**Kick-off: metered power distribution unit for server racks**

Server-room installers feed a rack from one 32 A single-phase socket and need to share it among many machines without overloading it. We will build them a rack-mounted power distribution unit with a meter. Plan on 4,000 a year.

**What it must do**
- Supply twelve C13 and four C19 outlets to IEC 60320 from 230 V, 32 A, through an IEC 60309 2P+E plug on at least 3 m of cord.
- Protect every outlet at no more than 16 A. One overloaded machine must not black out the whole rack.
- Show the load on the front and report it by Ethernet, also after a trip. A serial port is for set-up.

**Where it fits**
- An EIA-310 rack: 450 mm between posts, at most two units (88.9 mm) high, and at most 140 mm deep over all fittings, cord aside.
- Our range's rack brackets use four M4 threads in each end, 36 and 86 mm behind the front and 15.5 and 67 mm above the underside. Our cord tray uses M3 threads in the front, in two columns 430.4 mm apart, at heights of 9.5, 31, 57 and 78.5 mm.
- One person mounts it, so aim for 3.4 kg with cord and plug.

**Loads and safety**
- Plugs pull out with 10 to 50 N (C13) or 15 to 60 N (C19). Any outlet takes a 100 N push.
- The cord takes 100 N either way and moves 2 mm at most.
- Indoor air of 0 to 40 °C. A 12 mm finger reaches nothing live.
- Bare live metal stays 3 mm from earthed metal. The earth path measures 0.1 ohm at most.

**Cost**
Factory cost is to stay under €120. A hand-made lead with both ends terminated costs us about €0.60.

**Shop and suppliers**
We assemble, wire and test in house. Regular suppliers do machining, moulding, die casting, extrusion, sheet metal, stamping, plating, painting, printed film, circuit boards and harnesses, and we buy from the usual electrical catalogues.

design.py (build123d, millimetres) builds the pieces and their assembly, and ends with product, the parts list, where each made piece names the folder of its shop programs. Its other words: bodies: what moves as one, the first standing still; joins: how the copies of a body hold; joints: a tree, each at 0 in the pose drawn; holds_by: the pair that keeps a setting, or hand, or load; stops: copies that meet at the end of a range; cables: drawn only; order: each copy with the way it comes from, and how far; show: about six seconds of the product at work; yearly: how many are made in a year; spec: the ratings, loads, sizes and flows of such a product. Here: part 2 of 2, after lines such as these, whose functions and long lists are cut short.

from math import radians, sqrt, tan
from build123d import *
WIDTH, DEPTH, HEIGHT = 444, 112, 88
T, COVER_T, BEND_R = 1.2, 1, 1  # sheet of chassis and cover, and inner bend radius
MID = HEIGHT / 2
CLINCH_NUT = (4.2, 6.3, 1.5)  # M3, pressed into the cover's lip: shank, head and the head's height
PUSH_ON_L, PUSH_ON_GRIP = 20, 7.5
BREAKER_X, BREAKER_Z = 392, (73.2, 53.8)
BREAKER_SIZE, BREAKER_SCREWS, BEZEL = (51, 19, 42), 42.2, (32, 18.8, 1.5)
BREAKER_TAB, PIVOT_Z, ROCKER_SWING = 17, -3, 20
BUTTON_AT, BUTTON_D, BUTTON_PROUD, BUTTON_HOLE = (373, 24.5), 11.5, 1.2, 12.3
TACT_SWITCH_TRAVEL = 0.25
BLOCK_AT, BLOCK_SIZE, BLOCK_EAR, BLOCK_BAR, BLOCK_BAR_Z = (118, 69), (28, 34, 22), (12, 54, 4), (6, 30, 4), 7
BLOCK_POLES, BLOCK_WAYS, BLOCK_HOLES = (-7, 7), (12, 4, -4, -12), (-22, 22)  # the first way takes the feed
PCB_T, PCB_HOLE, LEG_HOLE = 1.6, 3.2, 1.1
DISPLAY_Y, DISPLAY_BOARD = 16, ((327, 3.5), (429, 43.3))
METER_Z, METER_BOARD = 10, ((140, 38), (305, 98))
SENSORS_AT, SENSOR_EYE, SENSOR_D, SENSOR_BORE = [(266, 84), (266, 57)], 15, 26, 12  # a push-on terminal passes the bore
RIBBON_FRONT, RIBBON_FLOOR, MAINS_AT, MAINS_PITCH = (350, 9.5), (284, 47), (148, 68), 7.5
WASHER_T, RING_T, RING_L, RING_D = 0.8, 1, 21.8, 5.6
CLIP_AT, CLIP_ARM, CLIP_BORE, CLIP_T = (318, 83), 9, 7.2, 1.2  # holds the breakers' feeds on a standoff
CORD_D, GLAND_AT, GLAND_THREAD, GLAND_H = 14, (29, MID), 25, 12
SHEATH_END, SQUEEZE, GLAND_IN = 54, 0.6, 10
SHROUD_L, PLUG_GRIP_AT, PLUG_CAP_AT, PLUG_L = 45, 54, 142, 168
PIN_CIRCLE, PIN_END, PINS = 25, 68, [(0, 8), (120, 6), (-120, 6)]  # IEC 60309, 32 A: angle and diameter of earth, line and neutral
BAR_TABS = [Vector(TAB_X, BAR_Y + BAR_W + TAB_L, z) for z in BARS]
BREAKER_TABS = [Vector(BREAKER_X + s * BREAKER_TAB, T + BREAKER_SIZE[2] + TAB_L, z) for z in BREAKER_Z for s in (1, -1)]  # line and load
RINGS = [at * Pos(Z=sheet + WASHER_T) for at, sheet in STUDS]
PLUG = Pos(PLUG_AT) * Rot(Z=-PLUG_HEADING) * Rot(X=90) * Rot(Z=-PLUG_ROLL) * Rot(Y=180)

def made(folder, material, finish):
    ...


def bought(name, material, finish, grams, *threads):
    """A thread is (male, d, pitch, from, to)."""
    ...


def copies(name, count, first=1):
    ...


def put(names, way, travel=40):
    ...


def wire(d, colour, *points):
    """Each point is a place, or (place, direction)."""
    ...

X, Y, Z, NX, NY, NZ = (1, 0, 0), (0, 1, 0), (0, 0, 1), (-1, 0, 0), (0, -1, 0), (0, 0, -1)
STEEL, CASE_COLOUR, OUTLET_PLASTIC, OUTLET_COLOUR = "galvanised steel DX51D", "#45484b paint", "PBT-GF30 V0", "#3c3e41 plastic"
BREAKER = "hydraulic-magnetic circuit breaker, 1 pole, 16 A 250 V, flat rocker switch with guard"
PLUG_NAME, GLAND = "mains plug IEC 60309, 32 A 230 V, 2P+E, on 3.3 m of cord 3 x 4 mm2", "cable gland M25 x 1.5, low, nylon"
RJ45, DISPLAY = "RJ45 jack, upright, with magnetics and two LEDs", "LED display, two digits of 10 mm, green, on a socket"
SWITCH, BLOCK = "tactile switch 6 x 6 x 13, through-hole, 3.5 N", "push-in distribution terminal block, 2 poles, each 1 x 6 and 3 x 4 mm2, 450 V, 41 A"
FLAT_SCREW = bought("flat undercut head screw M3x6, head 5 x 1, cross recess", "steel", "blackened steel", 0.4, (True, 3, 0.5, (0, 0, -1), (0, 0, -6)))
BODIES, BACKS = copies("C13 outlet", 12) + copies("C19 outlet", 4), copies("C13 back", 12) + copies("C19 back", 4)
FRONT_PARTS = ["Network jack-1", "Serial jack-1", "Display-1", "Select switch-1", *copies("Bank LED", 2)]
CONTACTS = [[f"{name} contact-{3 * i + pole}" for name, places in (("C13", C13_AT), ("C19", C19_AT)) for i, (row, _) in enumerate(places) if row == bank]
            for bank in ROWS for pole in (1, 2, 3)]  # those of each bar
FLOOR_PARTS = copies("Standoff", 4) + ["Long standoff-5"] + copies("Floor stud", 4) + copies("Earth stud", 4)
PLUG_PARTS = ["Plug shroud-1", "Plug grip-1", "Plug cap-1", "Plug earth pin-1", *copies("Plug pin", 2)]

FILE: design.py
BAR_ENDS, BREAKER_ENDS = [[tab + (0, PUSH_ON_L - PUSH_ON_GRIP, 0) for tab in tabs] for tabs in (BAR_TABS, BREAKER_TABS)]
NEUTRAL, LINE = [[Vector(*BLOCK_AT, T) + (x, y, BLOCK_BAR_Z + BLOCK_BAR[2]) for y in BLOCK_WAYS] for x in BLOCK_POLES]

CLIP_EYE = Vector(*CLIP_AT, DISPLAY_Y) + (0, CLIP_ARM, CLIP_BORE / 2 + CLIP_T)
RING_ENDS = [(at * Pos(RING_L, 0, RING_D / 2)).position for at in RINGS]
PLUG_AXIS, CORD_END = PLUG.z_axis.direction, Vector(GLAND_AT[0], SHEATH_END, MID)
EYES = [Vector(x, y, METER_Z + PCB_T + SENSOR_EYE) for x, y in SENSORS_AT]
MAINS_PADS = [Vector(MAINS_AT[0], MAINS_AT[1] + s * MAINS_PITCH / 2, METER_Z + PCB_T + 4) for s in (-1, 1)]  # line and neutral
BROWN, BLUE, GREEN = "brown plastic", "blue plastic", "green-yellow plastic"

product = {
    "name": "2U metered rack PDU, 230 V 32 A",
    "yearly": 4000,
    "pieces": {
        "Chassis": made("chassis", STEEL, CASE_COLOUR),
        "Cover": made("cover", "aluminium EN AW-5754", CASE_COLOUR),
        "Cord bracket": made("cord_bracket", STEEL, "zinc steel"),
        "C13 outlet": made("c13_outlet", OUTLET_PLASTIC, OUTLET_COLOUR),
        "C19 outlet": made("c19_outlet", OUTLET_PLASTIC, OUTLET_COLOUR),
        "C13 back": made("c13_back", OUTLET_PLASTIC, OUTLET_COLOUR),
        "C19 back": made("c19_back", OUTLET_PLASTIC, OUTLET_COLOUR),
        "C13 contact": made("c13_contact", "phosphor bronze", "tin"),
        "C19 contact": made("c19_contact", "phosphor bronze", "tin"),
        "Bus bar": made("bus_bar", "copper", "tin"),
        "Button": made("button", "PC-ABS V0", "#93a5a8 plastic"),
        "Overlay": made("overlay", "PC", "#4b4f52 plastic"),
        "Window": made("window", "PC", "clear"),
        "Liner": made("liner", "PC V0", "black plastic"),
        "Seal label": made("seal_label", "PET", "white plastic"),
        "Display board": made("display_board", "FR4", "green"),
        "Meter board": made("meter_board", "FR4", "green"),
        "Breaker": bought(BREAKER, "bakelite", "#3f4245 plastic", 58, *[(False, 3, 0.5, (x, 0, -T), (x, 0, -T - 6)) for x in (-BREAKER_SCREWS / 2, BREAKER_SCREWS / 2)]),
        "Rocker": bought(BREAKER, "PA6", "#4b4f52 plastic", 3),
        "Breaker terminal": bought(BREAKER, "brass", "tin", 0.4),
        "Push-on terminal": bought("insulated push-on terminal clip 6.3 x 0.8, 1.5-2.5 mm2", "brass", "#8fb4dc plastic", 1.2),  # clip and nylon sleeve as one
        "Network jack": bought(RJ45, "PBT", "black plastic", 5),
        "Link LED": bought(RJ45, "epoxy", "#cfe8c8 plastic", 0.03),
        "Serial jack": bought("RJ11 jack, upright", "PBT", "black plastic", 3),
        "Display": bought(DISPLAY, "PC", "#e9eee6 plastic", 4),
        "Display LEDs": bought(DISPLAY, "epoxy", "#d2e6c4 plastic", 0.3),
        "Bank LED": bought("LED 3 mm, red and green, on a spacer", "epoxy", "#7f9a84 plastic", 0.3),
        "Select switch": bought(SWITCH, "PA6", "black plastic", 0.25),
        "Switch stem": bought(SWITCH, "POM", "black plastic", 0.15),
        "Current transformer": bought("current transformer 1000:1, 20 A, bore 12, for boards", "PBT", "black plastic", 18),
        "Distribution block": bought(BLOCK, "PA66 V0", "grey plastic", 20),
        "Block terminal": bought(BLOCK, "copper", "tin", 6),
        "Wire clip": bought("nylon P-clip 7 mm, M3", "PA66 V0", "white plastic", 0.5),
        "Bank ring terminal": bought("crimp ring terminal M4, 1.5-2.5 mm2", "copper", "tin", 1),
        "Earth ring terminal": bought("crimp ring terminal M4, 4-6 mm2", "copper", "tin", 1.6),
        "Toothed washer": bought("toothed lock washer DIN 6797 M4", "steel", "zinc steel", 0.2),  # without its teeth
        "Earth stud": {"bought": "STUD M4x12"},
        "Earth nut": {"bought": "ISO4032 M4"},
        "Clinch nut": bought("self-clinching nut M3 for 1 mm sheet", "steel", "zinc steel", 0.3, (False, 3, 0.5, (0, 0, 0.1 - COVER_T), (0, 0, CLINCH_NUT[2]))),
        "Standoff": {"bought": "STANDOFF M3x10"},
        "Long standoff": {"bought": "STANDOFF M3x16"},
        "Board screw": {"bought": "ISO7045 M3x6"},
        "Clip screw": {"bought": "ISO7045 M3x6"},
        "Floor stud": {"bought": "STUD M3x12"},
        "Washer": {"bought": "ISO7089 M3"},
        "Lock nut": {"bought": "ISO10511 M3"},
        "Clamp screw": {"bought": "ISO7045 M4x25"},
        "Clamp washer": {"bought": "ISO7089 M4"},
        "End screw": FLAT_SCREW,
        "Cover screw": FLAT_SCREW,
        "Breaker screw": FLAT_SCREW,
        "Cord gland": bought(GLAND, "PA6", "black plastic", 8, (True, GLAND_THREAD, 1.5, (0, 0, 0), (0, 0, -GLAND_IN))),
        "Gland seal": bought(GLAND, "rubber", "black rubber", 1),
        "Gland cap": bought(GLAND, "PA6", "black plastic", 4),  # its thread on the gland is left out
        "Gland locknut": bought(GLAND, "PA6", "black plastic", 3, (False, GLAND_THREAD, 1.5, (0, 0, 0), (0, 0, -6))),
        "Cord end": bought("rubber mains cable 3 x 4 mm2, its end in the gland", "rubber", "black rubber", 8),
        "Cord clamp": bought("ribbed half of a strain relief cable clamp for a cord of 14, two M4", "PA66 V0", "black plastic", 4),
        "Plug shroud": bought(PLUG_NAME, "PA6", "#1560e0 plastic", 60),
        "Plug grip": bought(PLUG_NAME, "PA6", "#eef1e8 plastic", 70),
        "Plug cap": bought(PLUG_NAME, "PA6", "#d9ddd3 plastic", 20),
        "Plug earth pin": bought(PLUG_NAME, "brass", "brass", 28),
        "Plug pin": bought(PLUG_NAME, "brass", "brass", 15),
    },
    "bodies": {"case": ["Chassis-1"], "rocker 1": ["Rocker-1"], "rocker 2": ["Rocker-2"], "button": ["Button-1", "Switch stem-1"]},
    "joins": [
        *[[name, "Chassis-1", "press"] for name in FLOOR_PARTS + copies("Long standoff", 4)], *[[name, "Cover-1", "press"] for name in ["Earth stud-5", *copies("Clinch nut", 3)]],  # clinched into bare sheet
        *[[name, "Chassis-1", "snap"] for name in BODIES],
        *[[back, body, "snap"] for back, body in zip(BACKS, BODIES)],
        *[[name, f"Bus bar-{i}", "weld"] for i, names in enumerate(CONTACTS, 1) for name in names],  # by laser, in a jig on the bench
        *[[clip, tab, "clamp"] for clip, tab in zip(copies("Push-on terminal", 10), copies("Bus bar", 6) + copies("Breaker terminal", 4))],  # a spring's grip on the tab
        *[[name, "Display board-1", "solder"] for name in FRONT_PARTS],
        *[[name, "Meter board-1", "solder"] for name in copies("Current transformer", 2)],
        ["Button-1", "Switch stem-1", "press"], ["Window-1", "Chassis-1", "glue"], ["Overlay-1", "Chassis-1", "glue"],
        ["Liner-1", "Chassis-1", "glue"], ["Seal label-1", "Cover-1", "glue"], *[["Cord end-1", name, "clamp"] for name in ("Gland seal-1", *copies("Cord clamp", 2))],
    ],
    "joints": [
        *[{"name": f"breaker {i}", "type": "hinge", "on": "case", "moves": f"rocker {i}", "at": [BREAKER_X, -PIVOT_Z, z], "axis": NZ, "range": [0, ROCKER_SWING],
           "holds_by": [f"Rocker-{i}", f"Breaker-{i}"]} for i, z in enumerate(BREAKER_Z, 1)],
        {"name": "select", "type": "slide", "on": "case", "moves": "button", "at": [BUTTON_AT[0], 0, BUTTON_AT[1]], "axis": Y, "range": [0, TACT_SWITCH_TRAVEL]},
    ],
    "stops": [
        *[{"joint": f"breaker {i}", "at": at, "between": [f"Rocker-{i}", f"Breaker-{i}"]} for i in (1, 2) for at in (0, ROCKER_SWING)],
        {"joint": "select", "at": TACT_SWITCH_TRAVEL, "between": ["Switch stem-1", "Select switch-1"]},  # the switch's own dome returns it to 0
    ],

    "cables": [
        wire(CORD_D, "black rubber", *[(PLUG.position + PLUG_AXIS * z, PLUG_AXIS) for z in (PIN_END, PLUG_L + 15)], (-55, 180, 16), (-130, 165, 7), (-175, 70, 7),
             (-170, -60, 7), (-110, -145, 7), (-34, -159, 10), (-9, -149, 16), (9, -131, 25), (22, -103, 36), (28, -60, 44),
             ((GLAND_AT[0], -GLAND_H, MID), Y)),
        wire(4.4, GREEN, (CORD_END + (-3, 0, -2), Y), (24, 74, 40), (28, 84, 28), (52, 83, 20), (62, 78, 9), (RING_ENDS[0], NX)),  # with the most slack
        wire(4.4, BROWN, (CORD_END + (0, 0, 3), Y), (42, 80, 50), (80, 88, 52), (114, 85, 50), (LINE[0] + (0, 0, 20), NZ), (LINE[0], NZ)),
        wire(4.4, BLUE, (CORD_END + (3, 0, -2), Y), (46, 78, 41), (80, 85, 43), (102, 83, 42), (NEUTRAL[0] + (0, 0, 16), NZ), (NEUTRAL[0], NZ)),
        wire(4.4, GREEN, (RING_ENDS[4], X), (150, 98, 70), (135, 93, 76), (90, 95, 66), (74, 94, 30), (66, 90, 10), (RING_ENDS[1], NX)),  # slack enough to draw the cover off
        wire(3.4, GREEN, (RING_ENDS[2], Y), (56, 74, 16), (60, 70, 40), (72, 70, 60), (BAR_ENDS[1], NY)),
        wire(3.4, GREEN, (RING_ENDS[3], Y), (72, 78, 12), (79, 72, 21), (BAR_ENDS[4], NY)),
        wire(3.4, BLUE, (NEUTRAL[2], Z), (NEUTRAL[2] + (0, 0, 20), Z), (107, 62, 58), (92, 67, 72), (BAR_ENDS[2], NY)),
        wire(3.4, BLUE, (NEUTRAL[3], Z), (NEUTRAL[3] + (0, 0, 12), Z), (103, 62, 35), (90, 68, 32), (BAR_ENDS[5], NY)),
        *[wire(3.4, BROWN, (way, Z), (way + (0, 0, 16), Z), (145, way.Y + 4, 47), (270, 90 - 4 * i, 45), (CLIP_EYE + (-8, 1.8 - 3.6 * i, 0), X), (CLIP_EYE + (8, 1.8 - 3.6 * i, 0), X),
               (385, 95 - 4 * i, end.Z - 6), (end, NY)) for i, (way, end) in enumerate(zip(LINE[1:3], BREAKER_ENDS[::2]))],
        wire(3.4, BROWN, (BREAKER_ENDS[1], Y), (355, 82, 66), (EYES[0] + (18, -2, 4), NX), (EYES[0] + (6, 0, 0), NX), (EYES[0] + (-6, 0, 0), NX), (232, 78, 37), (150, 62, 58),
             (100, 74, 59), (BAR_ENDS[0], NY)),
        wire(3.4, BROWN, (BREAKER_ENDS[3], Y), (355, 76, 48), (EYES[1] + (18, 2, 4), NX), (EYES[1] + (6, 0, 0), NX), (EYES[1] + (-6, 0, 0), NX), (232, 54, 36), (130, 44, 34),
             (100, 50, 22), (94, 68, 15), (BAR_ENDS[3], NY)),
        wire(3.4, BROWN, (LINE[3], Z), (LINE[3] + (0, 0, 12), Z), (131, 60, 32), (136, 62, 23), (MAINS_PADS[0], X)),  # the meter's tap: as thick as a bank's lead up to its fuses
        wire(3.4, BLUE, (NEUTRAL[1], Z), (NEUTRAL[1] + (0, 0, 12), Z), (118, 76.5, 33), (132, 76.5, 31), (137, 74, 20), (MAINS_PADS[1], X)),
        wire(4, "grey plastic", ((RIBBON_FRONT[0], DISPLAY_Y + PCB_T, RIBBON_FRONT[1]), Y), (340, 40, 14), (300, 46, 29), ((*RIBBON_FLOOR, METER_Z + PCB_T), NZ)),  # a ribbon of ten
    ],
    "order": [
        {"put": ["Chassis-1"]},
        put(FLOOR_PARTS, NZ), put(copies("Long standoff", 4), NY),  # pressed after folding and before the powder, on a straight anvil through the open top and back
        put(copies("End screw", 2), NZ),
        {"put": ["Liner-1"], "path": [[0, 0, 20], [0, 120, 0]]},
        put(["Cord gland-1"], NY), {"put": ["Gland locknut-1"], "path": [[0, 60, 0], [10, 0, 0], [0, 60, 0]]},
        put(["Cord bracket-1"], Z, 100), put(copies("Washer", 2, 3), Z, 15), put(copies("Lock nut", 2, 3), Z, 15),
        {"group": "cord", "steps": [{"put": ["Cord end-1"]}, put(["Gland seal-1"], Y, 80)]}, put(["@cord"], NY, 80), put(["Gland cap-1"], NY),
        put(["Cord clamp-1"], Y), put(["Cord clamp-2"], X), put(copies("Clamp washer", 2), X), put(copies("Clamp screw", 2), X),
        *[put([name], NY) for name in BODIES],
        *[step for i, names in enumerate(CONTACTS, 1) for step in (
            {"group": f"bus {i}", "steps": [{"put": [f"Bus bar-{i}"]}, put(names[:6], NZ if i <= 3 else Z), put(names[6:], NY)]},
            {"put": [f"@bus {i}"], "path": [[0, 35, 0], [0, 0, 100]]})],
        put(BACKS, Y),
        put(["Distribution block-1", *copies("Block terminal", 2)], Z, 100), put(copies("Washer", 2), Z, 15), put(copies("Lock nut", 2), Z, 15),
        put(copies("Toothed washer", 8)[::2], Z, 15), put(copies("Earth ring terminal", 2) + copies("Bank ring terminal", 2), Z, 15),
        put(copies("Toothed washer", 8)[1::2], Z, 15), put(copies("Earth nut", 4), Z, 15),
        put(["Window-1"], Y, 120),
        {"group": "panel", "steps": [{"put": ["Display board-1"]}, put(FRONT_PARTS + [*copies("Link LED", 2), "Display LEDs-1", "Switch stem-1"], NY), put(["Button-1"], NY)]},
        put(["@panel"], Y, 120), put(copies("Board screw", 4), Y),
        *[put([f"Breaker-{i}", f"Rocker-{i}", *copies("Breaker terminal", 2, 2 * i - 1)], Y, 120) for i in (1, 2)],
        put(copies("Breaker screw", 4), NY),
        {"group": "meter", "steps": [{"put": ["Meter board-1"]}, put(copies("Current transformer", 2), Z)]},
        put(["@meter"], Z, 100), put(copies("Board screw", 4, 5), Z, 15),
        put(copies("Push-on terminal", 10), Y),  # on ready-made leads, of which two pass through the transformers
        put(["Wire clip-1"], Z, 100), put(["Clip screw-1"], Z),
        put(["Overlay-1"], NY),
        {"group": "lid", "steps": [{"put": ["Cover-1"]}, put(["Earth stud-5"], Y), put(copies("Clinch nut", 3), Z),
                                   *[put([name], NY) for name in ("Toothed washer-9", "Earth ring terminal-3", "Toothed washer-10", "Earth nut-5")]]},
        put(["@lid"], Y, 120),
        put(copies("Cover screw", 3), Z), put(copies("Cover screw", 4, 4), Y), put(copies("Cover screw", 3, 8), NZ),
        put(["Seal label-1"], Z),
        put(PLUG_PARTS, Z, 80),  # it comes on the cord and goes in with it
    ],
    "show": [
        {"light": True, "seconds": 1},
        {"move": {"select": TACT_SWITCH_TRAVEL}, "seconds": 0.5}, {"move": {"select": 0}, "seconds": 0.5},
        {"move": {"breaker 1": ROCKER_SWING}, "seconds": 0.8}, {"move": {"breaker 2": ROCKER_SWING}, "seconds": 0.8},
        {"move": {"breaker 1": 0}, "seconds": 1.2}, {"move": {"breaker 2": 0}, "seconds": 1.2},
    ],
    "spec": {
        "volts": 230, "watts": 13, "ip": 20,  # its own use and losses while it passes 7,400 VA
        "size": [None, None, HEIGHT], "grams": 2400,
        "amps": {"C13 contact-1": 10, "C19 contact-1": 16, **dict.fromkeys(copies("Bus bar", 6), 16)},  # a C13's contact, a C19's, and the bars
        "loads": [{"on": name, "newtons": pull, "way": NY} for name, pull in (("C13 outlet-1", 50), ("C19 outlet-1", 60), ("Cord end-1", 100))]
        + [{"on": name, "newtons": 100, "way": Y} for name in ("C13 outlet-4", "C19 outlet-1", "Cord end-1")],  # plugs and cord, pulled and pushed
        "live": dict.fromkeys([name for i, names in enumerate(CONTACTS, 1) if i % 3 != 2 for name in (f"Bus bar-{i}", *names)]
                              + copies("Breaker terminal", 4) + copies("Block terminal", 2) + ["Meter board-1"], 230),  # what is bare; the push-on terminals are sleeved
        # Brackets, which are no part of it, bolt it into the rack. It is not hot-swapped, and has no fan or coolant.
        "mates": [["C13 outlet-1", "C13"], ["C19 outlet-1", "C19"], ["Network jack-1", "RJ45 jack"], ["Plug shroud-1", "IEC 60309 32"]],  # C13 and C19 as panel outlets, sheets F and J
    },
}
